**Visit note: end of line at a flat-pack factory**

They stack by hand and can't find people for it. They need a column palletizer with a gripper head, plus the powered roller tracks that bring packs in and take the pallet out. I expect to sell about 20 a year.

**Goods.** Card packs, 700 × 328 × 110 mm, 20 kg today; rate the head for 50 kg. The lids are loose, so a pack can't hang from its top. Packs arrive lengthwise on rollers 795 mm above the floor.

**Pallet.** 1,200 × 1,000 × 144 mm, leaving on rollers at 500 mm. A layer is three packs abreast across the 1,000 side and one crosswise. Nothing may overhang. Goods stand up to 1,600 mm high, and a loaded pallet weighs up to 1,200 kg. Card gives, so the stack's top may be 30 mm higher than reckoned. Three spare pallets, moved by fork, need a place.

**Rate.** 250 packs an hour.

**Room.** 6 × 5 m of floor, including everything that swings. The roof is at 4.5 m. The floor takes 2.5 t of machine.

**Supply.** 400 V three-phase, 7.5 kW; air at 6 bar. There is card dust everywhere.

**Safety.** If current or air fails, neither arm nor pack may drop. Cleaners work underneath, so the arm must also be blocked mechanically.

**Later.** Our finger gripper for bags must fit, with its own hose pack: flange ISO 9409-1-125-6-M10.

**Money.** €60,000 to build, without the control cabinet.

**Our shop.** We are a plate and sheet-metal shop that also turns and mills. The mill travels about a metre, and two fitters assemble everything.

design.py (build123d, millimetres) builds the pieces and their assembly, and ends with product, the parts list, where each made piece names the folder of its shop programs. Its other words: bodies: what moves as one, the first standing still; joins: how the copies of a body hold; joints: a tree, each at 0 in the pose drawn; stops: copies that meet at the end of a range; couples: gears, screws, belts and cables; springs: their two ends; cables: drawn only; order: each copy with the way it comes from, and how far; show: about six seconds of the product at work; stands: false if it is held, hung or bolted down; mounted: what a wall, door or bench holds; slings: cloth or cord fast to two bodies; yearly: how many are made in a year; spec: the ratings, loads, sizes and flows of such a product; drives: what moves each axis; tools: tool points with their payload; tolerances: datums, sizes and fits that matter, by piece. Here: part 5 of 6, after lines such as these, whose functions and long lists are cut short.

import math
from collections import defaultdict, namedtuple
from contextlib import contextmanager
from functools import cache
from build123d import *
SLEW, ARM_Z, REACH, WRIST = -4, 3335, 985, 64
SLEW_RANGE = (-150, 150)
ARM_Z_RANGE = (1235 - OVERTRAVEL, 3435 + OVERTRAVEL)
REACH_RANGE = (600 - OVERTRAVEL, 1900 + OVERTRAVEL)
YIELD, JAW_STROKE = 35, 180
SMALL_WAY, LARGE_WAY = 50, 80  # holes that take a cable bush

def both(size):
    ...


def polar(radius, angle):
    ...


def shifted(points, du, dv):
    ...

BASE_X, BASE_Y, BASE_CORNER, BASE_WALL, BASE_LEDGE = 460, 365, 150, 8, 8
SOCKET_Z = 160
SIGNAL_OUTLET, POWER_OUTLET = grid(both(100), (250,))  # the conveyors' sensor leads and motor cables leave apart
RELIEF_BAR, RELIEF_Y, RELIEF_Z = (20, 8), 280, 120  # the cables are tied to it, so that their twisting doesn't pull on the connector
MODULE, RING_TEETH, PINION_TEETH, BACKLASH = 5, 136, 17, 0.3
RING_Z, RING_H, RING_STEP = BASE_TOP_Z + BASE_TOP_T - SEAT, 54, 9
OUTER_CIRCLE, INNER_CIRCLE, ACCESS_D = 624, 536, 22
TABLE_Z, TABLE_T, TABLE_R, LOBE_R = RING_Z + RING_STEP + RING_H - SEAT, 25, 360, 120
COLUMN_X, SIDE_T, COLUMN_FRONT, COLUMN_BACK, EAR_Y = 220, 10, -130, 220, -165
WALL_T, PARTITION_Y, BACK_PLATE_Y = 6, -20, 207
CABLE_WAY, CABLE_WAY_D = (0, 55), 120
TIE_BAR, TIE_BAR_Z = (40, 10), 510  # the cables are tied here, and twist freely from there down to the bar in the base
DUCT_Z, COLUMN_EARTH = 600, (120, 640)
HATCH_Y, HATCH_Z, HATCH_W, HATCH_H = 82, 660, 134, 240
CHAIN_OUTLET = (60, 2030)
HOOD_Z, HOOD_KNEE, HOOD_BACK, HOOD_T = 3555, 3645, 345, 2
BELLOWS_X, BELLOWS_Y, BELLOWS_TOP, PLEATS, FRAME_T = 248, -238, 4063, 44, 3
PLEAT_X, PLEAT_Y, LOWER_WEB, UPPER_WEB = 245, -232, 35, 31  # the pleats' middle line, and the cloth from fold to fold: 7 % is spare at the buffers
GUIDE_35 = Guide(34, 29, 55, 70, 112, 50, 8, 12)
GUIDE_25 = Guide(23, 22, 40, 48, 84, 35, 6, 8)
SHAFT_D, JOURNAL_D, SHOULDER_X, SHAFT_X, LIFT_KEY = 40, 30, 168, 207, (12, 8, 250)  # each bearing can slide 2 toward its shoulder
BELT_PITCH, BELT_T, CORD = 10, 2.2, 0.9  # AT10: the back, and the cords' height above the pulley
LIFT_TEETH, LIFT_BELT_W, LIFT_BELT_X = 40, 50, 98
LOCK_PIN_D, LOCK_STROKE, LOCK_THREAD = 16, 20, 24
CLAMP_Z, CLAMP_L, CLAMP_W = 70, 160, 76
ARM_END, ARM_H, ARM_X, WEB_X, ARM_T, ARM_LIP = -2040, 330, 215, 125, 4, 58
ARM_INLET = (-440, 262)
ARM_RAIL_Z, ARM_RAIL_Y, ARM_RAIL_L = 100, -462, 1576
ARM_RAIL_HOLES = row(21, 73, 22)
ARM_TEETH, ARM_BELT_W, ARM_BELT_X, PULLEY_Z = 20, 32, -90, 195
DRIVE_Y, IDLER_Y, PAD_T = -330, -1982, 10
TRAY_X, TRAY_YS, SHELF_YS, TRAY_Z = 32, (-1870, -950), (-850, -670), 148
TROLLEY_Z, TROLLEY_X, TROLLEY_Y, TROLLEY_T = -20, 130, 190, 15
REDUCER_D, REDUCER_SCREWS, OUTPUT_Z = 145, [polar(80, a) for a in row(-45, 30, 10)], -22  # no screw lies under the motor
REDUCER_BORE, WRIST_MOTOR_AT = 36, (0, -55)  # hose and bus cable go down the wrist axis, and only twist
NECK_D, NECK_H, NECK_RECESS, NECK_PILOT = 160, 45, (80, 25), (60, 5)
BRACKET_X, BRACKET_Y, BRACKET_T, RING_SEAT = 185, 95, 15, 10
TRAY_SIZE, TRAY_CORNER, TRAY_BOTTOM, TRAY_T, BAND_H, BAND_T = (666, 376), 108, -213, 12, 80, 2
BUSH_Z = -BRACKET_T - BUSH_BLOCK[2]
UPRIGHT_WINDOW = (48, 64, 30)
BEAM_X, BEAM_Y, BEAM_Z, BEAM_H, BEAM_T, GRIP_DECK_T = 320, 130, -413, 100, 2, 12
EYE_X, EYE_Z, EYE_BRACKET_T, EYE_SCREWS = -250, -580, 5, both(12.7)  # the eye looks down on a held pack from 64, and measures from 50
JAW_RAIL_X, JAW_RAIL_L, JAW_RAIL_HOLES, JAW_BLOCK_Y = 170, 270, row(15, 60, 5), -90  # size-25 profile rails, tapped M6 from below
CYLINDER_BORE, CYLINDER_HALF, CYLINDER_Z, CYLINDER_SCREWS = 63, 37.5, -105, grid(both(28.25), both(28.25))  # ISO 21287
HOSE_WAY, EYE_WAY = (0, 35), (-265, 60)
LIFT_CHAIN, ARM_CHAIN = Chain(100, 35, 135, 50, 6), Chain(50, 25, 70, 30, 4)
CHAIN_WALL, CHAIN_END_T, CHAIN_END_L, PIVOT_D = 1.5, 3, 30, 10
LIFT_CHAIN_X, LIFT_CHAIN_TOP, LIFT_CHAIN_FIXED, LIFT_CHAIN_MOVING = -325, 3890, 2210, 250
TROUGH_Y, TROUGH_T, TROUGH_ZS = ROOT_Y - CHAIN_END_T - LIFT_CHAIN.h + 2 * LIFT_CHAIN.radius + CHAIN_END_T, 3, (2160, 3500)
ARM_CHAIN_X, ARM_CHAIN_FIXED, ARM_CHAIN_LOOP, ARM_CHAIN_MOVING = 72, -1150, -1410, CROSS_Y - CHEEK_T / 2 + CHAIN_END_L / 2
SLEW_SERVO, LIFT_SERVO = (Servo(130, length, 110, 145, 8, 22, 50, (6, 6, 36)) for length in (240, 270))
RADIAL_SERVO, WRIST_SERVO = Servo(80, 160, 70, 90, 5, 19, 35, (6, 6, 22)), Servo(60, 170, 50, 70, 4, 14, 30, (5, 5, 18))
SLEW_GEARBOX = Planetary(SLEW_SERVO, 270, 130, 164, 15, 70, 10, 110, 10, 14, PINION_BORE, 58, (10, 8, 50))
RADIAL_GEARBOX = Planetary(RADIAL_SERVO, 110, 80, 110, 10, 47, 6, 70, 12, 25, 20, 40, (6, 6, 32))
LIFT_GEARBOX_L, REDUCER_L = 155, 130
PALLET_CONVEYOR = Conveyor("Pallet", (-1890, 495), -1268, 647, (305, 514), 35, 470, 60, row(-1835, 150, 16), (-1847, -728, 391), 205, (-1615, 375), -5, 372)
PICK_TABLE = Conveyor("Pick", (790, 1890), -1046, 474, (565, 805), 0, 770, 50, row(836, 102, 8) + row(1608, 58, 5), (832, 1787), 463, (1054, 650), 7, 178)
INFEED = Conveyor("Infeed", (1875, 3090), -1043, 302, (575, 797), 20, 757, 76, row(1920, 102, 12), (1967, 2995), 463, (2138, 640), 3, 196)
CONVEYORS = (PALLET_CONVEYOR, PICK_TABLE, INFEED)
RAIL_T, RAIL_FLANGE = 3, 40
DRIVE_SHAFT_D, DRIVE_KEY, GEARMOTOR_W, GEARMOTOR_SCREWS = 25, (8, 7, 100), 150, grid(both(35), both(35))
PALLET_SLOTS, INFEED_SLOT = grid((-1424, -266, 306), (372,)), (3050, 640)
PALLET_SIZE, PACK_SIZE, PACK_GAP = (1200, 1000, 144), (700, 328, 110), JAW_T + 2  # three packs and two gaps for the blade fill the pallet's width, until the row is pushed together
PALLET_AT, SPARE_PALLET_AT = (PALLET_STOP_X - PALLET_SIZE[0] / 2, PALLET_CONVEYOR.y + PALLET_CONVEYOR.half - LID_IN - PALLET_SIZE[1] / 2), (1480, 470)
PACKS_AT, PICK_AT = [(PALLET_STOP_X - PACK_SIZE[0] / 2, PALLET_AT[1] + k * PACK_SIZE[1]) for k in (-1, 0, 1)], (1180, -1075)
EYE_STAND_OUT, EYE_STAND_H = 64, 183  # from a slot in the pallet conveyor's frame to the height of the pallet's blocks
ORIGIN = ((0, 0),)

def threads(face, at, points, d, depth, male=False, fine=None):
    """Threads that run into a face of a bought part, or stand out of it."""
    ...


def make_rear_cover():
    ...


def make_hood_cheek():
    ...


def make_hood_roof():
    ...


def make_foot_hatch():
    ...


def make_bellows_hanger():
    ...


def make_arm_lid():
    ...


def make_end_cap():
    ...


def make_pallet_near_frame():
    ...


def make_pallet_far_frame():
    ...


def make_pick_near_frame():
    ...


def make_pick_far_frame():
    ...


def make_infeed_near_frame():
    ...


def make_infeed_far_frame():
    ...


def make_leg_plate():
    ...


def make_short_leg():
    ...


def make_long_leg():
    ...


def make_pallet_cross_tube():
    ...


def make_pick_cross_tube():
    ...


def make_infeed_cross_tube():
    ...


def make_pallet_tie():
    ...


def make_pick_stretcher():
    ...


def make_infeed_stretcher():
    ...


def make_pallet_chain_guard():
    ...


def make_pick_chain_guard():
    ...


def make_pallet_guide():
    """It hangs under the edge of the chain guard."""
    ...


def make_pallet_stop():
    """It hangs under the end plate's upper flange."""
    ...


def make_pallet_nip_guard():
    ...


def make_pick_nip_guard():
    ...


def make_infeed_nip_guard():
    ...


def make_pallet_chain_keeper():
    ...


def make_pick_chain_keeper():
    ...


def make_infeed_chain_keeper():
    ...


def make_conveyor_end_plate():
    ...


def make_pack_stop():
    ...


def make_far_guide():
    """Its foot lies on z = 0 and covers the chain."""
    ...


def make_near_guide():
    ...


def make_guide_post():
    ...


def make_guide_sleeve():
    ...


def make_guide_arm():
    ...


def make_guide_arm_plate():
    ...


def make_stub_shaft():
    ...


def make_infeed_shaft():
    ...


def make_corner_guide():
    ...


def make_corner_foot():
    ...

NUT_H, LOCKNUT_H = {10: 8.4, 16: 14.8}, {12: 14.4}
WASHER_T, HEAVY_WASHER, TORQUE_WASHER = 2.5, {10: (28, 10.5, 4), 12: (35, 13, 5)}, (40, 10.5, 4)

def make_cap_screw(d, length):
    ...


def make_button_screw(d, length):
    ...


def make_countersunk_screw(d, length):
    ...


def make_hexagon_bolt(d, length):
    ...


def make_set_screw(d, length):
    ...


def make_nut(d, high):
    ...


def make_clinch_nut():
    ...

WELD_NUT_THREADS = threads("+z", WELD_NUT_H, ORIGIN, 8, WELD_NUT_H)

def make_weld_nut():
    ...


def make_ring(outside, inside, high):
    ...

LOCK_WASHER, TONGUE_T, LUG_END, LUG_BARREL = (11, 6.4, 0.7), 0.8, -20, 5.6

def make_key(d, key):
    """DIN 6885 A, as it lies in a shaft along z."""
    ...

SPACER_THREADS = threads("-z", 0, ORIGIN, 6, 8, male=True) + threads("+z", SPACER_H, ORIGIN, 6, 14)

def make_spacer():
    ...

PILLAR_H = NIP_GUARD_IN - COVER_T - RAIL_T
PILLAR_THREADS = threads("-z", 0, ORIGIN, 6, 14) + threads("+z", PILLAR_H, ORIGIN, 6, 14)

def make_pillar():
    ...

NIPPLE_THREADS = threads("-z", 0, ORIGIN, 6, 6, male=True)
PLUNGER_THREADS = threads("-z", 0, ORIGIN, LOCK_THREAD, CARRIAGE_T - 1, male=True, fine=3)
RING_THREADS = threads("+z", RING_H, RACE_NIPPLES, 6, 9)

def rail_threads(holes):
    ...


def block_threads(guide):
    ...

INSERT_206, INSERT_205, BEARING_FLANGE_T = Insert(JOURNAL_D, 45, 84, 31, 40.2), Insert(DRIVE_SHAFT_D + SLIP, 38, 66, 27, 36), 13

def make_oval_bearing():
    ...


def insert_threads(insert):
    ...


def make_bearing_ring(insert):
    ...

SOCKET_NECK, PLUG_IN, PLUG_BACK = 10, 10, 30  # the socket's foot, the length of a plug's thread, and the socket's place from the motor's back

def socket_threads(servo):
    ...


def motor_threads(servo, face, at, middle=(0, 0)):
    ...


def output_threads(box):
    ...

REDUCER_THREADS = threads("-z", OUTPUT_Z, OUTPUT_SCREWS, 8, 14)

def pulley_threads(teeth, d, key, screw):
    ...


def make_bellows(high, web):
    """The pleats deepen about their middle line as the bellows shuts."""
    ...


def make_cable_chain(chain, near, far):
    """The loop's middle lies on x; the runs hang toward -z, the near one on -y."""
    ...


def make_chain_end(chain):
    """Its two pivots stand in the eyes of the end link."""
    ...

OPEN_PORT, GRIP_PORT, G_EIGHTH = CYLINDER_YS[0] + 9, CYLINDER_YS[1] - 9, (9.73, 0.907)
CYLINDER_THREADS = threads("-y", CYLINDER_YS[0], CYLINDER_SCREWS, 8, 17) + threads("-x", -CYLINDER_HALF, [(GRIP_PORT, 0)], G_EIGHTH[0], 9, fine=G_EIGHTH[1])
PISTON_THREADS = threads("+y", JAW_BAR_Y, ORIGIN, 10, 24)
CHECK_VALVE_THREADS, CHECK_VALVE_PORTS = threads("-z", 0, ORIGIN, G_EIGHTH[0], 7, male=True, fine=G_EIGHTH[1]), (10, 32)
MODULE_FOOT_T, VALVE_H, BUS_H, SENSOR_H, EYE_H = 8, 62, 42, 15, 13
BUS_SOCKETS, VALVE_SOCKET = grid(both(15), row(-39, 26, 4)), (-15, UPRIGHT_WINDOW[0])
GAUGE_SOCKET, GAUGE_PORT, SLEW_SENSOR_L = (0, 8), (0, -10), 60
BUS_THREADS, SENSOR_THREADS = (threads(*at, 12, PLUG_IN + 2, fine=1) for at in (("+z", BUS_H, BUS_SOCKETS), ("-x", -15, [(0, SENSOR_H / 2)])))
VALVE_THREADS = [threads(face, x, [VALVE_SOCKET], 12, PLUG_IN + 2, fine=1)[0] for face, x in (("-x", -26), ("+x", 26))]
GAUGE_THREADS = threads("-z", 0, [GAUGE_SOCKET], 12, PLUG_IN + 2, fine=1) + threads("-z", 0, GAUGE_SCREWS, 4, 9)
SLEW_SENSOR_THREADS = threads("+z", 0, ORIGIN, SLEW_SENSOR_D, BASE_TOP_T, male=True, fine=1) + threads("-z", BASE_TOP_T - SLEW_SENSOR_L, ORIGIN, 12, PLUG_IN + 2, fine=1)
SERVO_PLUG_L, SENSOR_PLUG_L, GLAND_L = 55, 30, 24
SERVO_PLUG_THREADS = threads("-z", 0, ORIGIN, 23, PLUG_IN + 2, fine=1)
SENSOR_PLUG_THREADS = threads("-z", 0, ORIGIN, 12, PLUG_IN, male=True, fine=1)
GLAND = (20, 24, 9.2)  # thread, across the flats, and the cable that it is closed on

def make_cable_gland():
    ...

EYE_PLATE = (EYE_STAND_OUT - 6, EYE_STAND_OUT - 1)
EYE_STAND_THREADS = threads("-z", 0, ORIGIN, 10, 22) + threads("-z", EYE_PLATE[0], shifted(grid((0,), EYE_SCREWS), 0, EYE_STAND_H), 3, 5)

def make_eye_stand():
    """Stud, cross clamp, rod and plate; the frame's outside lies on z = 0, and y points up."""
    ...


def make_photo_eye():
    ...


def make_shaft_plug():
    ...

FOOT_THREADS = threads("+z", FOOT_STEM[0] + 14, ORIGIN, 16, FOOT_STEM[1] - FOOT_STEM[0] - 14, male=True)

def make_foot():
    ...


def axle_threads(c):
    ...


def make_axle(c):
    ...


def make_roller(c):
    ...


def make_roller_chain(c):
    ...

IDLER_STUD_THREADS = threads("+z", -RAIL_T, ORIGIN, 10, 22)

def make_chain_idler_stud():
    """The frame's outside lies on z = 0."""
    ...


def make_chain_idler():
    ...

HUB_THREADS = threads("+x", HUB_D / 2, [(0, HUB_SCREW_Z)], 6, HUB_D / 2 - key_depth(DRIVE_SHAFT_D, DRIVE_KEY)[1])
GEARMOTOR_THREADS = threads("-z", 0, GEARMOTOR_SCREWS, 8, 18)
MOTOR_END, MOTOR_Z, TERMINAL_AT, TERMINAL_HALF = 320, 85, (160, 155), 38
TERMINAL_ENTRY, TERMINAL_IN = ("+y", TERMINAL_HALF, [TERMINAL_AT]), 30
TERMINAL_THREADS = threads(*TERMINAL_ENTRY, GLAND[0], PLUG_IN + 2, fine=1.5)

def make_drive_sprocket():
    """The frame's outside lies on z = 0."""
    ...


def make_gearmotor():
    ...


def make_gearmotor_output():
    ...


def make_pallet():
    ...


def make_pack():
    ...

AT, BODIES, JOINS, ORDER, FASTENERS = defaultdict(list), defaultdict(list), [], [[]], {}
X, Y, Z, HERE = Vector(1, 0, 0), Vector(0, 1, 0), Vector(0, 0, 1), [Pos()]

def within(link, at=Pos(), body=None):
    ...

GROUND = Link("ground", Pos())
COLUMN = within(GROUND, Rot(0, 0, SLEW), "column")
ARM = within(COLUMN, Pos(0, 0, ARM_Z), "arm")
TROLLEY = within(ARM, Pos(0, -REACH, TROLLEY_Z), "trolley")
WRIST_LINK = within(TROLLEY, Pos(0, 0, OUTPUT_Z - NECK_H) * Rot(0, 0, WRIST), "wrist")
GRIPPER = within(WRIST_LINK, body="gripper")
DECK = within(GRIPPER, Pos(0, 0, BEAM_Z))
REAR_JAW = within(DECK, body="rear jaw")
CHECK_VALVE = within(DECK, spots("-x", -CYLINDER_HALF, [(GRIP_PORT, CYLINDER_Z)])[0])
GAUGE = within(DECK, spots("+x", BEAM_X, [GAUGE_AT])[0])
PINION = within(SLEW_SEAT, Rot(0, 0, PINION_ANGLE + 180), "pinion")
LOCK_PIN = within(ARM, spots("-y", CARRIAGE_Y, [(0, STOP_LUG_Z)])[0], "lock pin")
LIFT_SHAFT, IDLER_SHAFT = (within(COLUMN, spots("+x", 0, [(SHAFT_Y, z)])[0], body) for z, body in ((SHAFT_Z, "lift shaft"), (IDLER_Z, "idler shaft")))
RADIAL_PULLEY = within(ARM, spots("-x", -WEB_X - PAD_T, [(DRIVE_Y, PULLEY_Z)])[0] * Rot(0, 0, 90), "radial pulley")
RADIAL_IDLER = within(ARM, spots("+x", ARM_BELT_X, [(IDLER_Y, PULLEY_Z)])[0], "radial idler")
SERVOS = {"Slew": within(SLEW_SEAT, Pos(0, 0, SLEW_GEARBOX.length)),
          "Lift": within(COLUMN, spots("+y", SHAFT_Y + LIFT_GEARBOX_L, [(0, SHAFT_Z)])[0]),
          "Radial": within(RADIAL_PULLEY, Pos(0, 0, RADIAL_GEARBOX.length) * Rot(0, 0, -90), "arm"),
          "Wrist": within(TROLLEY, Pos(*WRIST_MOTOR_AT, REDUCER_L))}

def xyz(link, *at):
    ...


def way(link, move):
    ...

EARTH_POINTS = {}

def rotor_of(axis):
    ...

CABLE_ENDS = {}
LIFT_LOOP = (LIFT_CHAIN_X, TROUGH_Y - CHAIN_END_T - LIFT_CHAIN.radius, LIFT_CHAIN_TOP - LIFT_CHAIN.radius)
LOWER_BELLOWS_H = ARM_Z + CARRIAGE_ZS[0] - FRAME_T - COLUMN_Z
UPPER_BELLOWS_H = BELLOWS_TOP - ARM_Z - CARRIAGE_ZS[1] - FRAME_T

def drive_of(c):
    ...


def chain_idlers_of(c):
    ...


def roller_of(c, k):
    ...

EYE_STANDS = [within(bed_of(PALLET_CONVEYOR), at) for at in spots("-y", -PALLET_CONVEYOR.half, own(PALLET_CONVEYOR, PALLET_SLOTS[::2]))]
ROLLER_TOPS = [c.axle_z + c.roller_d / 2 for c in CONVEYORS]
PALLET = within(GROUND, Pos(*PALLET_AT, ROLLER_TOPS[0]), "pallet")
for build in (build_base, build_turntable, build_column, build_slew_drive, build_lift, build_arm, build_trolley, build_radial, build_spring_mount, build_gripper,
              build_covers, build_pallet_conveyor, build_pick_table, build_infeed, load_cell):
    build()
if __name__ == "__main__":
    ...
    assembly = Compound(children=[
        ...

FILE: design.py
        *[at * make_clinch_nut() for at in AT["Clinch nut M6"]],  # Clinch nut M6
        *[at * make_chain_end(LIFT_CHAIN) for at in AT["Lift chain end"]],  # Lift chain end
        *[at * make_cable_chain(LIFT_CHAIN, LIFT_LOOP[2] - ARM_Z - LIFT_CHAIN_MOVING, LIFT_LOOP[2] - LIFT_CHAIN_FIXED) for at in AT["Lift chain"]],  # Lift chain
        *[at * make_spacer() for at in AT["Spacer"]],  # Spacer
        *[at * make_rear_cover() for at in AT["Rear cover"]],  # Rear cover
        *[at * make_foot_hatch() for at in AT["Foot hatch"]],  # Foot hatch
        *[at * make_hood_roof() for at in AT["Hood roof"]],  # Hood roof
        *[at * make_hood_cheek() for at in AT["Hood cheek"]],  # Hood cheek
        *[at * make_shaft_plug() for at in AT["Shaft plug"]],  # Shaft plug
        *[at * make_bellows_hanger() for at in AT["Bellows hanger"]],  # Bellows hanger
        *[at * make_bellows(LOWER_BELLOWS_H, LOWER_WEB) for at in AT["Lower bellows"]],  # Lower bellows
        *[at * make_bellows(UPPER_BELLOWS_H, UPPER_WEB) for at in AT["Upper bellows"]],  # Upper bellows
        *[at * make_arm_lid() for at in AT["Arm lid"]],  # Arm lid
        *[at * make_end_cap() for at in AT["End cap"]],  # End cap
        *[at * make_pallet_cross_tube() for at in AT["Pallet cross tube"]],  # Pallet cross tube
        *[at * make_short_leg() for at in AT["Short leg"]],  # Short leg
        *[at * make_leg_plate() for at in AT["Leg plate"]],  # Leg plate
        *[at * make_nut(16, NUT_H[16]) for at in AT["Nut M16"]],  # Nut M16
        *[at * make_foot() for at in AT["Foot"]],  # Foot
        *[at * make_pallet_far_frame() for at in AT["Pallet far frame"]],  # Pallet far frame
        *[at * make_pallet_tie() for at in AT["Pallet tie"]],  # Pallet tie
        *[at * make_chain_idler_stud() for at in AT["Chain idler stud"]],  # Chain idler stud
        *[at * make_chain_idler() for at in AT["Chain idler"]],  # Chain idler
        *[at * make_ring(*HEAVY_WASHER[10]) for at in AT["Heavy washer M10"]],  # Heavy washer M10
        *[at * make_gearmotor() for at in AT["Gearmotor"]],  # Gearmotor
        *[at * make_gearmotor_output() for at in AT["Gearmotor output"]],  # Gearmotor output
        *[at * make_cable_gland() for at in AT["Cable gland M20"]],  # Cable gland M20
        *[at * make_stub_shaft() for at in AT["Stub shaft"]],  # Stub shaft
        *[at * make_key(DRIVE_SHAFT_D, DRIVE_KEY) for at in AT["Drive key"]],  # Drive key
        *[at * make_drive_sprocket() for at in AT["Drive sprocket"]],  # Drive sprocket
        *[at * make_pallet_nip_guard() for at in AT["Pallet nip guard"]],  # Pallet nip guard
        *[at * make_pillar() for at in AT["Pillar"]],  # Pillar
        *[at * make_pallet_near_frame() for at in AT["Pallet near frame"]],  # Pallet near frame
        *[at * make_axle(PALLET_CONVEYOR) for at in AT["Pallet axle"]],  # Pallet axle
        *[at * make_roller(PALLET_CONVEYOR) for at in AT["Pallet roller"]],  # Pallet roller
        *[at * make_roller_chain(PALLET_CONVEYOR) for at in AT["Pallet chain"]],  # Pallet chain
        *[at * make_pallet_chain_guard() for at in AT["Pallet chain guard"]],  # Pallet chain guard
        *[at * make_pallet_chain_keeper() for at in AT["Pallet chain keeper"]],  # Pallet chain keeper
        *[at * make_pallet_guide() for at in AT["Pallet guide"]],  # Pallet guide
        *[at * make_conveyor_end_plate() for at in AT["Conveyor end plate"]],  # Conveyor end plate
        *[at * make_pallet_stop() for at in AT["Pallet stop"]],  # Pallet stop
        *[at * make_eye_stand() for at in AT["Eye stand"]],  # Eye stand
        *[at * make_photo_eye() for at in AT["Distance eye"]],  # Distance eye
        *[at * make_pick_cross_tube() for at in AT["Pick cross tube"]],  # Pick cross tube
        *[at * make_long_leg() for at in AT["Long leg"]],  # Long leg
        *[at * make_pick_stretcher() for at in AT["Pick stretcher"]],  # Pick stretcher
        *[at * make_pick_far_frame() for at in AT["Pick far frame"]],  # Pick far frame
        *[at * make_pick_nip_guard() for at in AT["Pick nip guard"]],  # Pick nip guard
        *[at * make_pick_near_frame() for at in AT["Pick near frame"]],  # Pick near frame
        *[at * make_axle(PICK_TABLE) for at in AT["Pick axle"]],  # Pick axle
        *[at * make_roller(PICK_TABLE) for at in AT["Pick roller"]],  # Pick roller
        *[at * make_roller_chain(PICK_TABLE) for at in AT["Pick chain"]],  # Pick chain
        *[at * make_pick_chain_guard() for at in AT["Pick chain guard"]],  # Pick chain guard
        *[at * make_pick_chain_keeper() for at in AT["Pick chain keeper"]],  # Pick chain keeper
        *[at * make_pack_stop() for at in AT["Pack stop"]],  # Pack stop
        *[at * make_infeed_cross_tube() for at in AT["Infeed cross tube"]],  # Infeed cross tube
        *[at * make_infeed_stretcher() for at in AT["Infeed stretcher"]],  # Infeed stretcher
        *[at * make_infeed_far_frame() for at in AT["Infeed far frame"]],  # Infeed far frame
        *[at * make_infeed_shaft() for at in AT["Infeed shaft"]],  # Infeed shaft
        *[at * make_infeed_nip_guard() for at in AT["Infeed nip guard"]],  # Infeed nip guard
        *[at * make_infeed_near_frame() for at in AT["Infeed near frame"]],  # Infeed near frame
        *[at * make_guide_post() for at in AT["Guide post"]],  # Guide post
        *[at * make_guide_sleeve() for at in AT["Guide sleeve"]],  # Guide sleeve
        *[at * make_weld_nut() for at in AT["Weld nut M8"]],  # Weld nut M8
        *[at * make_axle(INFEED) for at in AT["Infeed axle"]],  # Infeed axle
        *[at * make_roller(INFEED) for at in AT["Infeed roller"]],  # Infeed roller
        *[at * make_roller_chain(INFEED) for at in AT["Infeed chain"]],  # Infeed chain
        *[at * make_far_guide() for at in AT["Far guide"]],  # Far guide
        *[at * make_infeed_chain_keeper() for at in AT["Infeed chain keeper"]],  # Infeed chain keeper
        *[at * make_oval_bearing() for at in AT["Oval bearing"]],  # Oval bearing
        *[at * make_bearing_ring(INSERT_205) for at in AT["Oval bearing ring"]],  # Oval bearing ring
        *[at * make_guide_arm() for at in AT["Guide arm"]],  # Guide arm
        *[at * make_guide_arm_plate() for at in AT["Guide arm plate"]],  # Guide arm plate
        *[at * make_near_guide() for at in AT["Near guide"]],  # Near guide
        *[at * make_corner_foot() for at in AT["Corner foot"]],  # Corner foot
        *[at * make_corner_guide() for at in AT["Corner guide"]],  # Corner guide
        *[at * make_pallet() for at in AT["Pallet"]],  # Pallet
        *[at * make_pack() for at in AT["Pack"]],  # Pack
        *[at * make_button_screw(4, 6) for at in AT["Button screw M4x6, thread lock"]],  # Button screw M4x6, thread lock
        *[at * make_button_screw(4, 8) for at in AT["Button screw M4x8, thread lock"]],  # Button screw M4x8, thread lock
        *[at * make_button_screw(5, 8) for at in AT["Button screw M5x8, thread lock"]],  # Button screw M5x8, thread lock
        *[at * make_button_screw(5, 10) for at in AT["Button screw M5x10, thread lock"]],  # Button screw M5x10, thread lock
        *[at * make_button_screw(5, 12) for at in AT["Button screw M5x12, thread lock"]],  # Button screw M5x12, thread lock
        *[at * make_button_screw(6, 10) for at in AT["Button screw M6x10, thread lock"]],  # Button screw M6x10, thread lock
        *[at * make_button_screw(6, 12) for at in AT["Button screw M6x12, thread lock"]],  # Button screw M6x12, thread lock
        *[at * make_button_screw(6, 16) for at in AT["Button screw M6x16, thread lock"]],  # Button screw M6x16, thread lock
        *[at * make_button_screw(6, 20) for at in AT["Button screw M6x20, thread lock"]],  # Button screw M6x20, thread lock
        *[at * make_button_screw(8, 12) for at in AT["Button screw M8x12, thread lock"]],  # Button screw M8x12, thread lock
        *[at * make_button_screw(8, 16) for at in AT["Button screw M8x16, thread lock"]],  # Button screw M8x16, thread lock
        *[at * make_button_screw(8, 40) for at in AT["Button screw M8x40"]],  # Button screw M8x40
        *[at * make_button_screw(10, 30) for at in AT["Button screw M10x30, thread lock"]],  # Button screw M10x30, thread lock
        *[at * make_button_screw(10, 35) for at in AT["Button screw M10x35, thread lock"]],  # Button screw M10x35, thread lock
        *[at * make_cap_screw(3, 16) for at in AT["Cap screw M3x16"]],  # Cap screw M3x16
        *[at * make_cap_screw(4, 8) for at in AT["Cap screw M4x8, thread lock"]],  # Cap screw M4x8, thread lock
        *[at * make_cap_screw(4, 12) for at in AT["Cap screw M4x12, thread lock"]],  # Cap screw M4x12, thread lock
        *[at * make_cap_screw(4, 25) for at in AT["Cap screw M4x25"]],  # Cap screw M4x25
        *[at * make_cap_screw(5, 12) for at in AT["Cap screw M5x12, thread lock"]],  # Cap screw M5x12, thread lock
        *[at * make_cap_screw(5, 16) for at in AT["Cap screw M5x16, thread lock"]],  # Cap screw M5x16, thread lock
        *[at * make_cap_screw(5, 25) for at in AT["Cap screw M5x25"]],  # Cap screw M5x25
        *[at * make_cap_screw(6, 10) for at in AT["Cap screw M6x10, thread lock"]],  # Cap screw M6x10, thread lock
        *[at * make_cap_screw(6, 12) for at in AT["Cap screw M6x12, thread lock"]],  # Cap screw M6x12, thread lock
        *[at * make_cap_screw(6, 16) for at in AT["Cap screw M6x16, thread lock"]],  # Cap screw M6x16, thread lock
        *[at * make_cap_screw(6, 18) for at in AT["Cap screw M6x18, thread lock"]],  # Cap screw M6x18, thread lock
        *[at * make_cap_screw(6, 20) for at in AT["Cap screw M6x20, thread lock"]],  # Cap screw M6x20, thread lock
        *[at * make_cap_screw(6, 25) for at in AT["Cap screw M6x25"]],  # Cap screw M6x25
        *[at * make_cap_screw(6, 30) for at in AT["Cap screw M6x30"]],  # Cap screw M6x30
        *[at * make_cap_screw(6, 35) for at in AT["Cap screw M6x35"]],  # Cap screw M6x35
        *[at * make_cap_screw(6, 50) for at in AT["Cap screw M6x50"]],  # Cap screw M6x50
        *[at * make_cap_screw(8, 12) for at in AT["Cap screw M8x12, thread lock"]],  # Cap screw M8x12, thread lock
        *[at * make_cap_screw(8, 16) for at in AT["Cap screw M8x16, thread lock"]],  # Cap screw M8x16, thread lock
        *[at * make_cap_screw(8, 25) for at in AT["Cap screw M8x25, thread lock"]],  # Cap screw M8x25, thread lock
        *[at * make_cap_screw(8, 30) for at in AT["Cap screw M8x30"]],  # Cap screw M8x30
        *[at * make_cap_screw(8, 35) for at in AT["Cap screw M8x35"]],  # Cap screw M8x35
        *[at * make_cap_screw(8, 40) for at in AT["Cap screw M8x40"]],  # Cap screw M8x40
        *[at * make_cap_screw(8, 45) for at in AT["Cap screw M8x45"]],  # Cap screw M8x45
        *[at * make_cap_screw(8, 55) for at in AT["Cap screw M8x55"]],  # Cap screw M8x55
        *[at * make_cap_screw(8, 60) for at in AT["Cap screw M8x60"]],  # Cap screw M8x60
        *[at * make_cap_screw(10, 25) for at in AT["Cap screw M10x25, thread lock"]],  # Cap screw M10x25, thread lock
        *[at * make_cap_screw(10, 35) for at in AT["Cap screw M10x35, thread lock"]],  # Cap screw M10x35, thread lock
        *[at * make_cap_screw(10, 40) for at in AT["Cap screw M10x40"]],  # Cap screw M10x40
        *[at * make_cap_screw(10, 70) for at in AT["Cap screw M10x70"]],  # Cap screw M10x70
        *[at * make_cap_screw(12, 35) for at in AT["Cap screw M12x35, thread lock"]],  # Cap screw M12x35, thread lock
        *[at * make_cap_screw(12, 60) for at in AT["Cap screw M12x60"]],  # Cap screw M12x60
        *[at * make_cap_screw(16, 40) for at in AT["Cap screw M16x40, thread lock"]],  # Cap screw M16x40, thread lock
        *[at * make_set_screw(8, 16) for at in AT["Clamp screw M8x16"]],  # Clamp screw M8x16
        *[at * make_countersunk_screw(8, 30) for at in AT["Countersunk screw M8x30"]],  # Countersunk screw M8x30
        *[at * make_countersunk_screw(8, 35) for at in AT["Countersunk screw M8x35"]],  # Countersunk screw M8x35
        *[at * make_countersunk_screw(10, 35) for at in AT["Countersunk screw M10x35, thread lock"]],  # Countersunk screw M10x35, thread lock
        *[at * make_cap_screw(6, 10) for at in AT["Earth screw M6x10"]],  # Earth screw M6x10
        *[at * make_hexagon_bolt(10, 20) for at in AT["Hexagon bolt M10x20, thread lock"]],  # Hexagon bolt M10x20, thread lock
        *[at * make_hexagon_bolt(10, 25) for at in AT["Hexagon bolt M10x25, thread lock"]],  # Hexagon bolt M10x25, thread lock
        *[at * make_hexagon_bolt(10, 60) for at in AT["Hexagon bolt M10x60"]],  # Hexagon bolt M10x60
        *[at * make_hexagon_bolt(12, 30) for at in AT["Hexagon bolt M12x30, thread lock"]],  # Hexagon bolt M12x30, thread lock
        *[at * make_set_screw(5, 12) for at in AT["Set screw M5x12, thread lock"]],  # Set screw M5x12, thread lock
        *[at * make_set_screw(6, 8) for at in AT["Set screw M6x8, thread lock"]],  # Set screw M6x8, thread lock
        *[at * make_set_screw(8, 25) for at in AT["Set screw M8x25, thread lock"]],  # Set screw M8x25, thread lock
    ])

# ================================================================ product

S235, SHEET, ALUMINIUM, STAINLESS = "mild steel S235", "steel DC01", "aluminium 6061-T6", "stainless steel 304"
WHITE, BLACK, GREY, LIGHT, DARK = "#f2f2f2 paint", "#141414 paint", "#8c8c8c paint", "#d2d3d4 paint", "#4a4a4a paint"
MADE = [
    (S235, BLACK, "Floor plate, Base rib, Strain relief bar, Base rear wall, Base front wall, Base top, Stop block, Turntable, Drive plate"),
    (SHEET, BLACK, "Base hatch"),
    (S235, WHITE, "Column foot, Column left side, Column right side, Partition, Bulkhead, Back plate, Head deck, Cable tie bar, Lock rail, Rail bar, Buffer beam, Take-up lug, Carriage plate, "
                  "Chain trough, Root plate, Arm right channel, Arm left channel, Chain tray, Cable shelf, Arm tie, Gearbox pad, Arm roof, Arm end plate"),
    (SHEET, WHITE, "Rear cover, Hood roof, Hood cheek, Carriage skirt, Arm lid, End cap"),
    (SHEET, LIGHT, "Foot hatch, Pallet chain guard, Pick chain guard, Pallet nip guard, Pick nip guard, Infeed nip guard"),
    (S235, BLACK, "Bellows frame, Bellows hanger"),
    (S235, GREY, "Left gusset, Right gusset, Hose bracket"),
    (S235, "zinc steel", "End washer, Stop dog, Stop lug, Idler fork, Chain post"),
    (S235, LIGHT, "Pallet near frame, Pallet far frame, Pick near frame, Pick far frame, Infeed near frame, Infeed far frame, Leg plate, Short leg, Long leg, "
                  "Pallet cross tube, Pick cross tube, Infeed cross tube, Pallet tie, Pick stretcher, Infeed stretcher, Conveyor end plate, Pack stop, Far guide, "
                  "Pallet chain keeper, Pick chain keeper, Infeed chain keeper, Pallet guide, Pallet stop, Near guide, Guide post, Guide sleeve, Guide arm, Guide arm plate, Corner foot, Corner guide"),
    ("case-hardening steel 16MnCr5", "blackened steel", "Pinion"),
    ("steel C45", "blackened steel", "Lift shaft, Stub shaft, Infeed shaft, Centring ring"),
    (STAINLESS, "stainless steel", "Gear guard, Front jaw, Rear jaw, Eye bracket, Spring rod, Spring, Rail shim"),
    (ALUMINIUM, "aluminium", "Belt pad, Trolley plate, Trolley cheek, Trolley wall, Belt block, Neck, Spring bracket, Bush block, Spring bush, Gripper deck, "
                             "Beam boss, Fixed arm, Sliding arm, Fixed jaw bar, Jaw bar"),
    (ALUMINIUM, "#6e7073 paint", "Upright"),
    (ALUMINIUM, "#15171f paint", "Frame plate"),
    ("aluminium 5052-H32", "#15171f paint", "Frame band"),
    ("aluminium 5052-H32", "#b9babb paint", "Beam cover, Rear beam cover"),
    ("rubber NBR", "#3a3430 rubber", "Jaw pad"),
]
PIECES = {name: {"folder": name.lower().replace(" ", "_").replace("-", "_"), "material": material, "finish": finish}
          for material, finish, names in MADE for name in names.split(", ")}
PIECES.update({name: {"bought": standard} for name, standard in FASTENERS.items()})
PIECES.update({"Nut M10": {"bought": "ISO4032 M10"}, "Nut M16": {"bought": "ISO4032 M16"}, "Locknut M12": {"bought": "ISO7040 M12"}, "Washer M12": {"bought": "ISO7089 M12"},
               "Clinch nut M6": {"bought": "CLINCH M6"},
               "Dowel 10x24": {"bought": "ISO2338 10x24"}, "Dowel 12x36": {"bought": "ISO2338 12x36"}})


def buy(what, material, finish, parts, **words):
    """parts: each piece of the unit, with its grams and its threads where they are known."""
    for name, (grams, listed) in parts.items():
        PIECES[name] = {"bought": what, "material": material, "finish": finish, **({"grams": grams} if grams else {}), **({"threads": listed} if listed else {}), **words}


STEEL, PLAIN = "steel C45", (None, None)
buy("weld nut DIN 929 M8", S235, LIGHT, {"Weld nut M8": (None, WELD_NUT_THREADS)})
buy("serrated lock washer DIN 6798 A 6.4", "spring steel", "zinc steel", {"Serrated washer M6": PLAIN})
buy("ring cable lug DIN 46234 M6, 6 mm2", "copper", "zinc steel", {"Ring lug": PLAIN})

buy("four-point ball slewing ring, outside teeth m5 z136, sealed", "alloy steel 42CrMo4", "blackened steel", {"Slewing ring outer": PLAIN, "Slewing ring inner": (None, RING_THREADS)})
# The lift's brake holds 26 Nm against the 8.8 that arm and payload put on its motor.
for axis, servo, rating, brake, case, rotor in (("Slew", SLEW_SERVO, "2 kW 6.4 Nm", 12, 7500, 2500), ("Lift", LIFT_SERVO, "4 kW 12.7 Nm", 26, 10500, 3500),
                                                ("Radial", RADIAL_SERVO, "1 kW 3.2 Nm", 4.5, 2600, 800), ("Wrist", WRIST_SERVO, "0.6 kW 1.9 Nm", 2.2, 1700, 500)):
    buy(f"AC servo motor 400 V {rating} 3000 rpm with absolute encoder and 24 V brake {brake} Nm", STEEL, BLACK,
        {f"{axis} servo": (case, socket_threads(servo)), f"{axis} rotor": (rotor, None)})
for axis, box, ratio, grams in (("Slew", SLEW_GEARBOX, 25, (11000, 5000, 1200)), ("Radial", RADIAL_GEARBOX, 10, (1600, 800, 350))):
    buy(f"planetary gearbox {ratio}:1, size {box.body}", STEEL, DARK, {f"{axis} gearbox": (grams[0], motor_threads(box.servo, "+z", box.length)),
                                                                      f"{axis} gearbox output": (grams[1], output_threads(box)), f"{axis} gearbox input": (grams[2], None)})
buy("hollow-shaft bevel gearbox 25:1, 600 Nm, with torque arm", STEEL, DARK, {"Lift gearbox": (15000, motor_threads(LIFT_SERVO, "+y", LIFT_GEARBOX_L)), "Lift gearbox output": (4500, None), "Lift gearbox input": (800, None)})
buy("buffer ring for a torque arm, 40 x 16 x 20, 80 Shore A", "rubber NBR", "black rubber", {"Torque rubber": PLAIN})
buy("spacer sleeve 16 x 10.5 x 55", S235, "zinc steel", {"Torque sleeve": PLAIN})
buy("washer 40 x 10.5 x 4", S235, "zinc steel", {"Torque washer": PLAIN})
buy("indexing plunger M24 with extended pin 16, stroke 20, that latches in both places", STEEL, "blackened steel", {"Lock plunger": (None, PLUNGER_THREADS), "Lock pin": PLAIN})
# Tool and payload hang 66 kg m below the wrist's bearing: up to 500 Nm of tilt in work, and 840 in the hardest braking.
# The trolley's buffers give 1500, more than this bearing takes, so a stronger one must still be chosen.
buy("hollow-shaft strain wave reducer 100:1, size 40, with offset input and a crossed-roller bearing for 849 Nm of tilt", STEEL, "aluminium",
    {"Wrist gearbox": (4800, motor_threads(WRIST_SERVO, "+z", REDUCER_L, WRIST_MOTOR_AT)), "Wrist gearbox output": (3900, REDUCER_THREADS), "Wrist gearbox input": (200, None)})
buy("steel-filled epoxy casting resin for machine seats", "resin", "#55585c plastic", {"Rail bed": (900, None)})
buy("grease nipple DIN 71412 A M6", S235, "zinc steel", {"Grease nipple": (None, NIPPLE_THREADS)})
buy("profile rail guide, size 35, with sealed ball blocks", "bearing steel 100Cr6", "steel", {"Lift rail": PLAIN, "Lift block": (1400, block_threads(GUIDE_35))})
buy("profile rail guide, size 25, with sealed ball blocks", "bearing steel 100Cr6", "steel", {"Arm rail": (None, rail_threads(ARM_RAIL_HOLES)), "Arm block": (520, block_threads(GUIDE_25))})
buy("profile rail guide, size 25, 270 long, with a sealed ball block", "bearing steel 100Cr6", "steel", {"Jaw rail": (None, rail_threads(JAW_RAIL_HOLES)), "Jaw block": (520, block_threads(GUIDE_25))})
buy("flange ball bearing UCF206", "cast iron", DARK, {"Square bearing": PLAIN, "Square bearing ring": (None, insert_threads(INSERT_206))})
buy("flange ball bearing UCFLE205", "cast iron", "#2a2a2a paint", {"Oval bearing": PLAIN, "Oval bearing ring": (None, insert_threads(INSERT_205))})
buy("timing pulley AT10, 40 teeth, for belt 50, bore 40", ALUMINIUM, "aluminium", {"Lift pulley": (None, pulley_threads(LIFT_TEETH, SHAFT_D, LIFT_KEY, 8))})
buy("timing pulley AT10, 20 teeth, for belt 32, bore 20", ALUMINIUM, "aluminium", {"Radial pulley": (None, pulley_threads(ARM_TEETH, RADIAL_GEARBOX.shaft, RADIAL_GEARBOX.key, 5))})
buy("timing idler AT10, 20 teeth, with ball bearings", ALUMINIUM, "aluminium", {"Idler": PLAIN, "Idler sleeve": PLAIN})
buy("toothed belt 50 AT10, steel cords", "TPU", "#e8e8e0 plastic", {"Lift belt": (2100, None)})
buy("toothed belt 32 AT10, steel cords", "TPU", "#e8e8e0 plastic", {"Radial belt": (700, None)})
buy("belt clamp plate 50 AT10", ALUMINIUM, "aluminium", {"Lift belt clamp": PLAIN})
buy("belt clamp plate 32 AT10", ALUMINIUM, "aluminium", {"Arm belt clamp": PLAIN})
for name, key in (("Pinion key", SLEW_GEARBOX.key), ("Lift key", LIFT_KEY), ("Radial key", RADIAL_GEARBOX.key), ("Drive key", DRIVE_KEY),
                  *(("Motor key {}x{}x{}".format(*s.key), s.key) for s in (LIFT_SERVO, RADIAL_SERVO, WRIST_SERVO))):
    buy("parallel key DIN 6885 A {}x{}x{}".format(*key), STEEL, "steel", {name: PLAIN})
for d in HEAVY_WASHER:
    buy(f"hardened washer DIN 6340 for M{d}", STEEL, "zinc steel", {f"Heavy washer M{d}": PLAIN})
buy("hexagon spacer M6 x 55, male and female", S235, "zinc steel", {"Spacer": (None, SPACER_THREADS)})
buy(f"hexagon spacer M6 x {PILLAR_H}, female at both ends", S235, "zinc steel", {"Pillar": (None, PILLAR_THREADS)})
buy("profile damper 65 x 60, stroke 27, 280 J and 390 in an emergency, stud M12", "TPE", "black rubber", {"Buffer": (None, threads("-z", 0, ORIGIN, 12, 12, male=True))})
buy("profile damper 50 x 47, stroke 22, 140 J, stud M8", "TPE", "black rubber", {"Long buffer": (None, threads("-z", 0, ORIGIN, 8, 8, male=True))})
buy("cellular polyurethane buffer 50 x 50, 170 J, stud M8", "TPU", "#d8c070 plastic", {"Slew buffer": (None, threads("-z", 0, ORIGIN, 8, 8, male=True))})
buy("steel-backed plain bush with PTFE lining, 20 x 23 x 20", SHEET, "zinc steel", {"Bush liner": PLAIN})
for name, web, colour, grams in (("Lower", LOWER_WEB, "#3b3836", 2700), ("Upper", UPPER_WEB, "#1d1c1c", 2400)):
    buy(f"folded way cover {2 * PLEAT_X} x {COLUMN_FRONT - PLEAT_Y}, {PLEATS} pleats {web} deep, {2 * PLEATS * web} of cloth", "fabric", f"{colour} plastic", {f"{name} bellows": (grams, None)})
for name, chain in (("Lift", LIFT_CHAIN), ("Arm", ARM_CHAIN)):
    buy(f"cable chain {chain.w} x {chain.h} with its end brackets", "PA6", "black plastic", {f"{name} chain": PLAIN, f"{name} chain end": PLAIN})
    PIECES[f"{name} chain"]["flexible"] = True
for hole in (SMALL_WAY, LARGE_WAY):
    buy(f"cable bush for a hole of {hole}", "TPE", "black rubber", {f"Cable bush {hole}": PLAIN})
buy(f"long cable bush for a hole of {CABLE_WAY_D}", "TPE", "black rubber", {"Foot bush": PLAIN})
buy("closing plug for a hole of 70", "TPE", "black rubber", {"Shaft plug": PLAIN})
buy(f"closing plug for a hole of {ACCESS_D}", "TPE", "black rubber", {"Access plug": PLAIN})
buy("heavy-duty modular connector 400 V 40 A with air module", "aluminium A380", GREY, {"Base connector": (450, None)})
buy("keyed hybrid plug M23, 30 A, with cord grip", "zinc", "zinc steel", {"Servo plug": (120, SERVO_PLUG_THREADS)})
buy("keyed plug M12, 4 A, with cord grip", "brass C360", "black plastic", {"Sensor plug": (20, SENSOR_PLUG_THREADS)})
buy("cable gland M20 x 1.5", "brass C360", "zinc steel", {"Cable gland M20": (None, threads("-z", 0, ORIGIN, GLAND[0], PLUG_IN, male=True, fine=1.5))})
buy("compact air cylinder ISO 21287, bore 63, rod 20, stroke 180, with a push-in fitting and two reed switches", ALUMINIUM, "aluminium", {"Cylinder": (1900, CYLINDER_THREADS), "Piston": (650, PISTON_THREADS)})
buy("pilot-operated check valve G1/8 with push-in fittings and manual release", "brass C360", "zinc steel", {"Check valve": (45, CHECK_VALVE_THREADS)})
buy("valve terminal, 5/3 solenoid valves 24 V 1 W, with a non-return valve and a swivel fitting in its supply, and four inputs", ALUMINIUM, "#23262a plastic", {"Valve terminal": (750, VALVE_THREADS)})
buy("pressure switch 24 V, 0 to 10 bar", "PA6-GF30", "black plastic", {"Pressure switch": (80, GAUGE_THREADS)})
buy("inductive safety sensor M18 x 1, 24 V, range 8, with lock nut", "brass C360", "zinc steel", {"Slew sensor": (70, SLEW_SENSOR_THREADS)})
buy("fieldbus module 24 V, 8 inputs and outputs with IO-Link, IP67", "PA6-GF30", "black plastic", {"Bus module": (320, BUS_THREADS)})
buy("flat inductive sensor 24 V, range 8, sensing on top", "PBT-GF30", "#e6e4f2 plastic", {"Home sensor": (50, SENSOR_THREADS)})
buy("flat inductive sensor 24 V, range 8, sensing at its end", "PBT-GF30", "#55565a plastic", {"Yield sensor": (50, SENSOR_THREADS)})
buy("photo-eye 24 V, diffuse", "ABS", "#d81418 plastic", {"Photo-eye": (25, None)})
buy("laser distance sensor 24 V, 50 to 1000 mm", "ABS", "#d81418 plastic", {"Distance eye": (25, None)})
buy("laser distance sensor 24 V, 50 to 1000 mm, with IO-Link, sensing at its end", "ABS", "#d81418 plastic", {"Stack eye": (25, None)})
buy("rod stand 12 with cross clamp for a photo-eye", STAINLESS, "zinc steel", {"Eye stand": (None, EYE_STAND_THREADS)})
buy("levelling foot 120, stem M16", S235, DARK, {"Foot": (None, FOOT_THREADS)})
buy("hollow-shaft geared motor 400 V 0.37 kW 60 rpm", "aluminium A380", DARK, {"Gearmotor": (9500, GEARMOTOR_THREADS + TERMINAL_THREADS), "Gearmotor output": (1500, None)})
buy("idler sprocket 08B, 16 teeth, with ball bearing and stud", STEEL, "zinc steel", {"Chain idler": PLAIN, "Chain idler stud": (None, IDLER_STUD_THREADS)})
buy("sprocket 08B, 20 teeth, bore 25", STEEL, "blackened steel", {"Drive sprocket": (None, HUB_THREADS)})
for c in CONVEYORS:
    buy(f"conveyor roller {c.roller_d} x {2 * (c.half - RAIL_T)} with ball bearings, sprocket head and an axle tapped M8", S235, "#505052 paint",
        {f"{c.name} roller": PLAIN, f"{c.name} axle": (None, axle_threads(c))})
    buy(f"roller chain 08B, {c.links} links", STEEL, "blackened steel", {f"{c.name} chain": PLAIN})
buy("pallet 1200 x 1000", "pine", "pine", {"Pallet": (25000, None)}, prop=True)
buy("pack of goods 700 x 328 x 110", "card", "#f0a068 plastic", {"Pack": (20000, None)}, prop=True)


def hinge(name, on, link, *span, **words):
    """It turns about the link's own z."""
    return {"name": name, "type": "hinge", "on": on, "moves": link.body, "at": xyz(link, 0, 0, 0), "axis": way(link, Z), **({"range": list(span)} if span else {}), **words}


def slide(name, on, link, at, along, *span, **words):
    return {"name": name, "type": "slide", "on": on, "moves": link.body, "at": xyz(link, *at), "axis": way(link, along), "range": list(span), **words}


def reduced(axis, joint, ratio):
    return {"follows": rotor_of(axis).body, "drive": joint, "ratio": ratio, "between": [f"{axis} gearbox input-1", f"{axis} gearbox output-1"], "unit": True}


LIFT_RANGE = [z - ARM_Z for z in ARM_Z_RANGE]
RADIAL_RANGE = [r - REACH for r in REACH_RANGE]
CARRY, DISCHARGE, SET_DOWN = 400, PALLET_AT[0] - PALLET_SIZE[0] / 2 - PALLET_SLOTS[0][0], ROLLER_TOPS[0] + PALLET_SIZE[2] - ROLLER_TOPS[1]
# The next pack goes crosswise beside the row; a quarter turn about POLE takes it there from the pick table
PLACE_AT = (PACKS_AT[0][0] - PACK_SIZE[0] / 2 - PACK_GAP - PACK_SIZE[1] / 2, PALLET_AT[1])
POLE = ((PLACE_AT[0] + PLACE_AT[1] + PICK_AT[0] - PICK_AT[1]) / 2, (PLACE_AT[1] - PLACE_AT[0] + PICK_AT[0] + PICK_AT[1]) / 2)
IDLERS = [(c, idler) for c in CONVEYORS for idler in chain_idlers_of(c)]
ROLLERS = [(c, k) for c in CONVEYORS for k in range(len(c.rollers))]
JOINTS = [
    hinge("slew", "ground", within(COLUMN, Pos(0, 0, RING_Z + RING_H / 2)), *(a - SLEW for a in SLEW_RANGE)),
    slide("lift", "column", ARM, (0, COLUMN_FRONT - GUIDE_35.rail_h, CLAMP_Z), Z, *LIFT_RANGE),
    slide("radial", "arm", TROLLEY, (0, 0, ARM_RAIL_Z - TROLLEY_Z), -Y, *RADIAL_RANGE),
    hinge("wrist", "trolley", within(WRIST_LINK, Pos(0, 0, NECK_H - OUTPUT_Z)), -180 - WRIST, 180 - WRIST),
    slide("yield", "wrist", GRIPPER, (0, 0, BUSH_Z), Z, 0, YIELD),
    slide("rear jaw", "gripper", REAR_JAW, (0, JAW_BLOCK_Y, -GUIDE_25.rail_h), Y, 0, JAW_STROKE),
    slide("lock pin", "arm", LOCK_PIN, (0, 0, 0), -Z, 0, LOCK_STROKE, holds_by=["Lock plunger-1", "Lock pin-1"]),
    hinge("pinion", "column", PINION),
    hinge("lift shaft", "column", LIFT_SHAFT),
    hinge("idler shaft", "column", IDLER_SHAFT),
    hinge("radial pulley", "arm", RADIAL_PULLEY),
    hinge("radial idler", "arm", RADIAL_IDLER),
    *[hinge(rotor_of(axis).body, link.body, rotor_of(axis)) for axis, link in SERVOS.items()],
    *[hinge(drive_of(c).body, "ground", drive_of(c)) for c in CONVEYORS],
    *[hinge(idler.body, "ground", idler) for _, idler in IDLERS],
    *[hinge(roller_of(c, k).body, "ground", within(roller_of(c, k), Rot(-90, 0, 0))) for c, k in ROLLERS],
    slide("pallet", "ground", PALLET, (0, 0, 0), -X, 0, DISCHARGE, loose=True),
    {"name": "pack", "type": "turn-slide", "on": "ground", "moves": "pack", "at": [*POLE, 0], "axis": [0, 0, 1], "range": {"slide": [SET_DOWN, CARRY], "turn": [-90, 0]}, "loose": True,
     "after": {"pack.slide": CARRY, "pack.turn": -90}},
]
COUPLES = [
    {"follows": "pinion", "drive": "slew", "ratio": RING_TEETH / PINION_TEETH, "between": ["Pinion-1", "Slewing ring outer-1"]},
    {"follows": "lift shaft", "drive": "lift", "ratio": -360 / (LIFT_TEETH * BELT_PITCH), "between": ["Lift pulley-1", "Lift belt clamp-1"], "belt": "Lift belt-1"},
    {"follows": "idler shaft", "drive": "lift shaft", "between": ["Lift pulley-4", "Lift pulley-2"], "belt": "Lift belt-2"},
    {"follows": "radial pulley", "drive": "radial", "ratio": 360 / (ARM_TEETH * BELT_PITCH), "between": ["Radial pulley-1", "Arm belt clamp-1"], "belt": "Radial belt-1"},
    {"follows": "radial idler", "drive": "radial pulley", "between": ["Idler-1", "Radial pulley-1"], "belt": "Radial belt-1"},
    reduced("Slew", "pinion", 25), reduced("Lift", "lift shaft", 25), reduced("Radial", "radial pulley", 10), reduced("Wrist", "wrist", -100),
    *[{"follows": roller_of(c, k).body, "drive": drive_of(c).body, "between": [f"{c.name} roller-{k + 1}", f"Drive sprocket-{CONVEYORS.index(c) + 1}"], "belt": f"{c.name} chain-1"}
      for c, k in ROLLERS],
    *[{"follows": idler.body, "drive": drive_of(c).body, "between": [f"Chain idler-{k}", f"Drive sprocket-{CONVEYORS.index(c) + 1}"], "belt": f"{c.name} chain-1", "crossed": True}
      for k, (c, idler) in enumerate(IDLERS, 1)],
]


def cable(d, colour, *legs):
    """A leg is a link and the places (x, y, z, heading) that the cable passes on it."""
    return {"d": d, "finish": f"{colour} plastic",
            "through": [[link.body, xyz(link, *at), way(link, heading.normalized())] for link, *places in legs for *at, heading in places]}


def from_connector(x, z=SOCKET_Z - 12):
    """Slack lies in the base; the cable twists in the bore of the slewing ring."""
    return [(GROUND, (x, BASE_Y - BASE_WALL, z, -Y), (x, RELIEF_Y, RELIEF_Z + 7.5, -Y), (x, 130, 60, -Y), (x, 10, 180, Z)), (COLUMN, (x, CABLE_WAY[1] - 5, TABLE_Z - 20, Z + Y / 8), (x, CABLE_WAY[1], TIE_BAR_Z, Z))]


def bend(x, y, z, r, first, last):
    """Round the middle (y, z) of a chain's loop, in steps of 45 degrees."""
    step = 45 if last > first else -45
    return [(x, *shifted([polar(r, a)], y, z)[0], Vector(0, *polar(1, a + 2 * step))) for a in range(first, last + step, step)]


def up_to_arm(lane):
    """The lanes climb inside the column, leave by its left side and run through the lift chain."""
    x, chain_x, r = 15 * lane - 15, LIFT_CHAIN_X + 17 * (lane - 2), LIFT_CHAIN.radius - LIFT_CHAIN.h / 2
    (y, z), near, far = CHAIN_OUTLET, LIFT_LOOP[1] - r, LIFT_LOOP[1] + r
    out = (y, z + 13 * (lane - 2))
    return [*from_connector(x), (COLUMN, (x, CABLE_WAY[1], z - 200, Z), (-COLUMN_X, *out, -X), (chain_x, far, TROUGH_ZS[0], Z), (chain_x, far, LIFT_CHAIN_FIXED + 100, Z),
                                 *bend(chain_x, *LIFT_LOOP[1:], r, 0, 180)), (ARM, (chain_x, near, LIFT_CHAIN_MOVING, -Z), (chain_x, near, 170, -Z))]


def out_to_trolley(lane):
    """Lanes 1 to 4 go on under the radial motor, into the arm and through its chain."""
    x, chain_x, r, k = LIFT_CHAIN_X + 17 * (lane - 2), ARM_CHAIN_X + 11 * (lane - 2.5), ARM_CHAIN.radius - ARM_CHAIN.h / 2, 10 * (lane - 2.5)
    (y, z), middle = ARM_INLET, TRAY_Z + CHAIN_END_T + ARM_CHAIN.radius
    return [*up_to_arm(lane), (ARM, (x, DRIVE_Y, 95, -Y), (x, y + k, 170, Z), (-ARM_X + 10, y + k, z - 12, X + Z / 5), (-WEB_X, y + k, z, X), (-95, y + k + 5, z, X + Y / 2),
                               (chain_x - 60, DRIVE_Y - 20 + k, z + 15, X), (chain_x, DRIVE_Y - 10, middle, -Z), (chain_x, DRIVE_Y - 90, middle - r, -Y), (chain_x, ARM_CHAIN_FIXED, middle - r, -Y),
                               *bend(chain_x, ARM_CHAIN_LOOP, middle, r, 270, 90)), (TROLLEY, (chain_x, ARM_CHAIN_MOVING, middle + r - TROLLEY_Z, Y))]


def down_to_gripper(lane):
    """Lanes 2 and 3 go down through the reducer and the neck."""
    k = 12 * (lane - 2.5)
    return [*out_to_trolley(lane), (TROLLEY, (20 + k, 155 - k, 235, -X - Z), (k, 60, 190, -Y), (k, 0, REDUCER_L, -Z)), (WRIST_LINK, (k, 0, NECK_H, -Z), (k, 0, -BRACKET_T, -Z))]


def into(name):
    return CABLE_ENDS[name], (0, 0, 0, -Z)


def through_gland(name):
    return *into(name), (0, 0, -GLAND_L - TERMINAL_IN, -Z)


def out_of(name):
    return CABLE_ENDS[name], (0, 0, 0, Z)


def through_wall(outlet, x):
    return [(outlet[0] + x, y - BASE_Y, outlet[1], -Y) for y in (60, -20)]


def to_conveyor(c, x, *places):
    z = SOCKET_Z + 14
    return cable(9, "grey", (GROUND, (x, BASE_Y - BASE_WALL, z, -Y), (x + 90, RELIEF_Y, RELIEF_Z + 5, -Y), (x + 90, 100, 210, -Y), *through_wall(POWER_OUTLET, x / 2), *places),
                 through_gland(c.name))


def to_eye(x, *places):
    """A conveyor's photo-eye has a 24 V lead of its own."""
    return cable(4, "black", (GROUND, (x - 35, BASE_Y - BASE_WALL, SOCKET_Z + 24, -Y), (x - 95, RELIEF_Y, RELIEF_Z + 3, -Y), (x - 95, 100, 210, -Y), *through_wall(SIGNAL_OUTLET, x), *places))


def to_pallet_eye(x, stand, *places):
    """It crosses under the pallet conveyor and climbs the stand's rod."""
    at, near = xyz(stand, 0, EYE_STAND_H, EYE_PLATE[0] - EYE_H / 2), PALLET_CONVEYOR.y - PALLET_CONVEYOR.half
    return to_eye(x, *places, (at[0] + 25, -700, 285, -Y), (at[0] + 25, near - 25, 285, -Y), (at[0] + 25, at[1], 312, Z), (at[0] + 35, at[1], at[2] - 25, Z), (at[0] + 14, *at[1:], -X))


def lug(name, heading=X):
    return EARTH_POINTS[name], (LUG_END, 0, LUG_BARREL / 2, heading)


EARTH = "green and yellow"
HOME_LEAD_X = TRAY_X - 10  # the home sensor's lead comes down the chain post, clear of the tray and the shelf
COIL, WINDOW_Z = TRAY_BOTTOM + TRAY_T + 6, BEAM_Z + GRIP_DECK_T + UPRIGHT_WINDOW[0]
# Supply, from the control cabinet, which is left out with its isolator, 25 A fuses, motor protection and 24 V fuse, through the base's connector:
#   560 V DC link, 25 A: four servo drives with safe torque off. Each feeds its motor, its 24 V brake and its absolute encoder by one hybrid cable:
#     slew 4.5 A (peak 13) 1.5 mm2, lift 9 A (peak 20) 2.5 mm2, radial 2.3 A (peak 7) 1 mm2, wrist 1.5 A (peak 4.5) 0.75 mm2.
#   400 V three-phase, 3 x 1.1 A: an inverter and a 1.5 mm2 cable for each conveyor's geared motor.
#   24 V, 4 A, each on a lead and an input of its own: the home sensor, the pack stop's eye, the pallet conveyor's two eyes, and the two slew sensors, which go to the safety controller.
#     One bus cable feeds the gripper's fieldbus module, with the valve terminal, the reed switches, the pressure switch, the two yield sensors and the distance sensor for the stack.
#   Protective earth: a core in every motor cable, and a wire to the earth screw of the base, the column, the arm and each conveyor.
#   Air, 6 bar: one hose to the valve terminal, and two from there to the cylinder. A check valve in the gripping port keeps the jaw shut without air or current,
#     until the opening hose pilots it; under three quarters of the regulator's pressure the pressure switch has the pack set down.
#   The stop buttons and the guard's two-channel circuit in the cabinet cut the torque, drop the brakes and open the conveyors' contactor.
# Cables are tied to the bars in the base and the column, both ends of each chain, the rear cover's spacers and the conveyor frames; the ties are not drawn
CABLES = [
    cable(13, "orange", *from_connector(-45), (COLUMN, (-COLUMN_X, HATCH_Y, HATCH_Z, -X), (-310, 190, 700, Y + Z / 2), (-360, 275, 820, Z)), into("Slew")),
    cable(14, "orange", *from_connector(-30), (COLUMN, (-10, BACK_PLATE_Y, DUCT_Z, Y + Z), (-165, 240, DUCT_Z + 300, Z), (-165, 240, HOOD_Z - 100, Z),
                                              (-70, 255, HOOD_Z + 50, X + Z)), into("Lift")),
    cable(12, "orange", *up_to_arm(0), (ARM, (-362, -250, 90, -Z), (-370, -290, 45, -Y)), into("Radial")),
    cable(9, "orange", *out_to_trolley(1), (TROLLEY, (30, 150, 285, -X - Z / 4)), into("Wrist")),
    cable(8, "black", *down_to_gripper(2), (GRIPPER, (-100, 35, -150, -X - Z / 4), (-215, 45, COIL - 25, -Z), (-215, 45, -290, -Z), (-243, 40, -320, -X)), into("bus in")),
    cable(8, "blue", *down_to_gripper(3), (GRIPPER, (0, 85, -130, -Z), (0, 85, -230, -Z), (0, 21, BEAM_Z + GRIP_DECK_T + VALVE_H, -Z))),
    cable(5, "grey", *out_to_trolley(4), (TROLLEY, (60, 140, 250, -X - Z), (HOME_LEAD_X, 97, 200, -Z), (HOME_LEAD_X, 97, 150, -Z), (38, 94, 100, -Z), (38, 94, 35, -Z)), into("home")),
    cable(5, "black", out_of("valves"), (GRIPPER, (-130, VALVE_SOCKET[0], WINDOW_Z, -X), (-240, -13, -330, -X + Z / 2)), into("bus valves")),
    cable(4, "black", (GRIPPER, (EYE_X - 10, 14, EYE_Z, Y), (*EYE_WAY, EYE_Z + 60, Z), (*EYE_WAY, BEAM_Z + 30, Z)), into("bus eye")),
    cable(4, "black", out_of("yield 1"), (WRIST_LINK, (-BRACKET_X - 22, 75, -15, -Z)), (GRIPPER, (-215, 25, COIL - 25, -Z), (-245, 13, -315, -X)), into("bus yield 1")),
    cable(4, "black", out_of("yield 2"), (WRIST_LINK, (BRACKET_X + 22, -75, -15, -Z)),
          (GRIPPER, (200, -20, -100, -Z), (0, -50, -160, -X), (-190, -30, -175, -X), (-220, -39, COIL - 25, -Z), (-245, -39, -315, -X)), into("bus yield 2")),
    cable(5, "black", out_of("pressure"), (DECK, (200, -70, 70, Y - X)), into("valve input")),
    cable(4, "blue", (DECK, (26, 15, 56, X), (100, 15, 56, X), (200, -50, 56, X - Y)), (GAUGE, (*GAUGE_PORT, 8, Z))),
    cable(8, "blue", (DECK, (-8, 28, GRIP_DECK_T, -Z), (-60, -10, -48, -X - Y), (-80, -80, -90, -Y - Z / 2), (8 - CYLINDER_HALF, OPEN_PORT, CYLINDER_Z, X))),
    cable(8, "blue", (DECK, (-6, 42, GRIP_DECK_T, -Z), (-40, 25, -45, -X - Z), (-50, 25, -80, -Z)), (CHECK_VALVE, (-14, 0, CHECK_VALVE_PORTS[0], X))),
    cable(4, "blue", (DECK, (4, 35, GRIP_DECK_T, -Z), (-20, 60, -45, -X + Y), (-90, 95, -80, -Z)), (CHECK_VALVE, (0, 0, CHECK_VALVE_PORTS[1] - 8, -Z))),
    cable(4, "black", (DECK, (12, 35, GRIP_DECK_T, -Z), (12, 35, CYLINDER_Z + CYLINDER_HALF - 2, -Z))),
    *[cable(5, "yellow", (GROUND, (side * 14, BASE_Y - BASE_WALL, SOCKET_Z + 24, -Y), (side * 170, RELIEF_Y, RELIEF_Z + 3, -Y), (side * 156, 160, 150, -Y)), into(f"slew {k}"))
      for k, side in enumerate(both(1), 1)],
    cable(5, EARTH, (GROUND, (44, BASE_Y - BASE_WALL, SOCKET_Z + 14, -Y), (170, 325, 130, X - Z / 2), (265, 262, 85, X + Y)), lug("Base")),
    cable(5, EARTH, *from_connector(-37, SOCKET_Z + 14), (COLUMN, (10, BACK_PLATE_Y, DUCT_Z - 15, Y), (45, 240, 620, X)), lug("Column")),
    cable(5, EARTH, *up_to_arm(3.5), (ARM, (-275, -250, 125, X), (-235, -242, 158, X + Z / 2)), lug("Arm")),
    *[cable(4, EARTH, (within(drive_of(c), body="ground"), (200, 0, TERMINAL_AT[1] + 5, X), (MOTOR_END + 15, 20, 145, X - Z)), lug(c.name, X - Z)) for c in CONVEYORS],
    to_conveyor(PALLET_CONVEYOR, -24, (-20, -500, 275, -X), (-400, -570, 295, -X), (-1150, -570, 295, -X), (-1380, -475, 250, -X)),
    to_conveyor(PICK_TABLE, 24, (300, -480, 250, X), (600, -480, 370, X + Z), (900, -470, 540, X), (1144, -425, 530, X)),
    to_conveyor(INFEED, 0, (300, -495, 250, X), (600, -495, 360, X + Z), (900, -490, 530, X), (1800, -500, 530, X), (2230, -586, 520, X)),
    to_pallet_eye(-10, EYE_STANDS[0], (-250, -480, 250, -X), (-1280, -540, 260, -X)),
    to_pallet_eye(0, EYE_STANDS[1], (0, -540, 230, X), (250, -580, 240, X)),
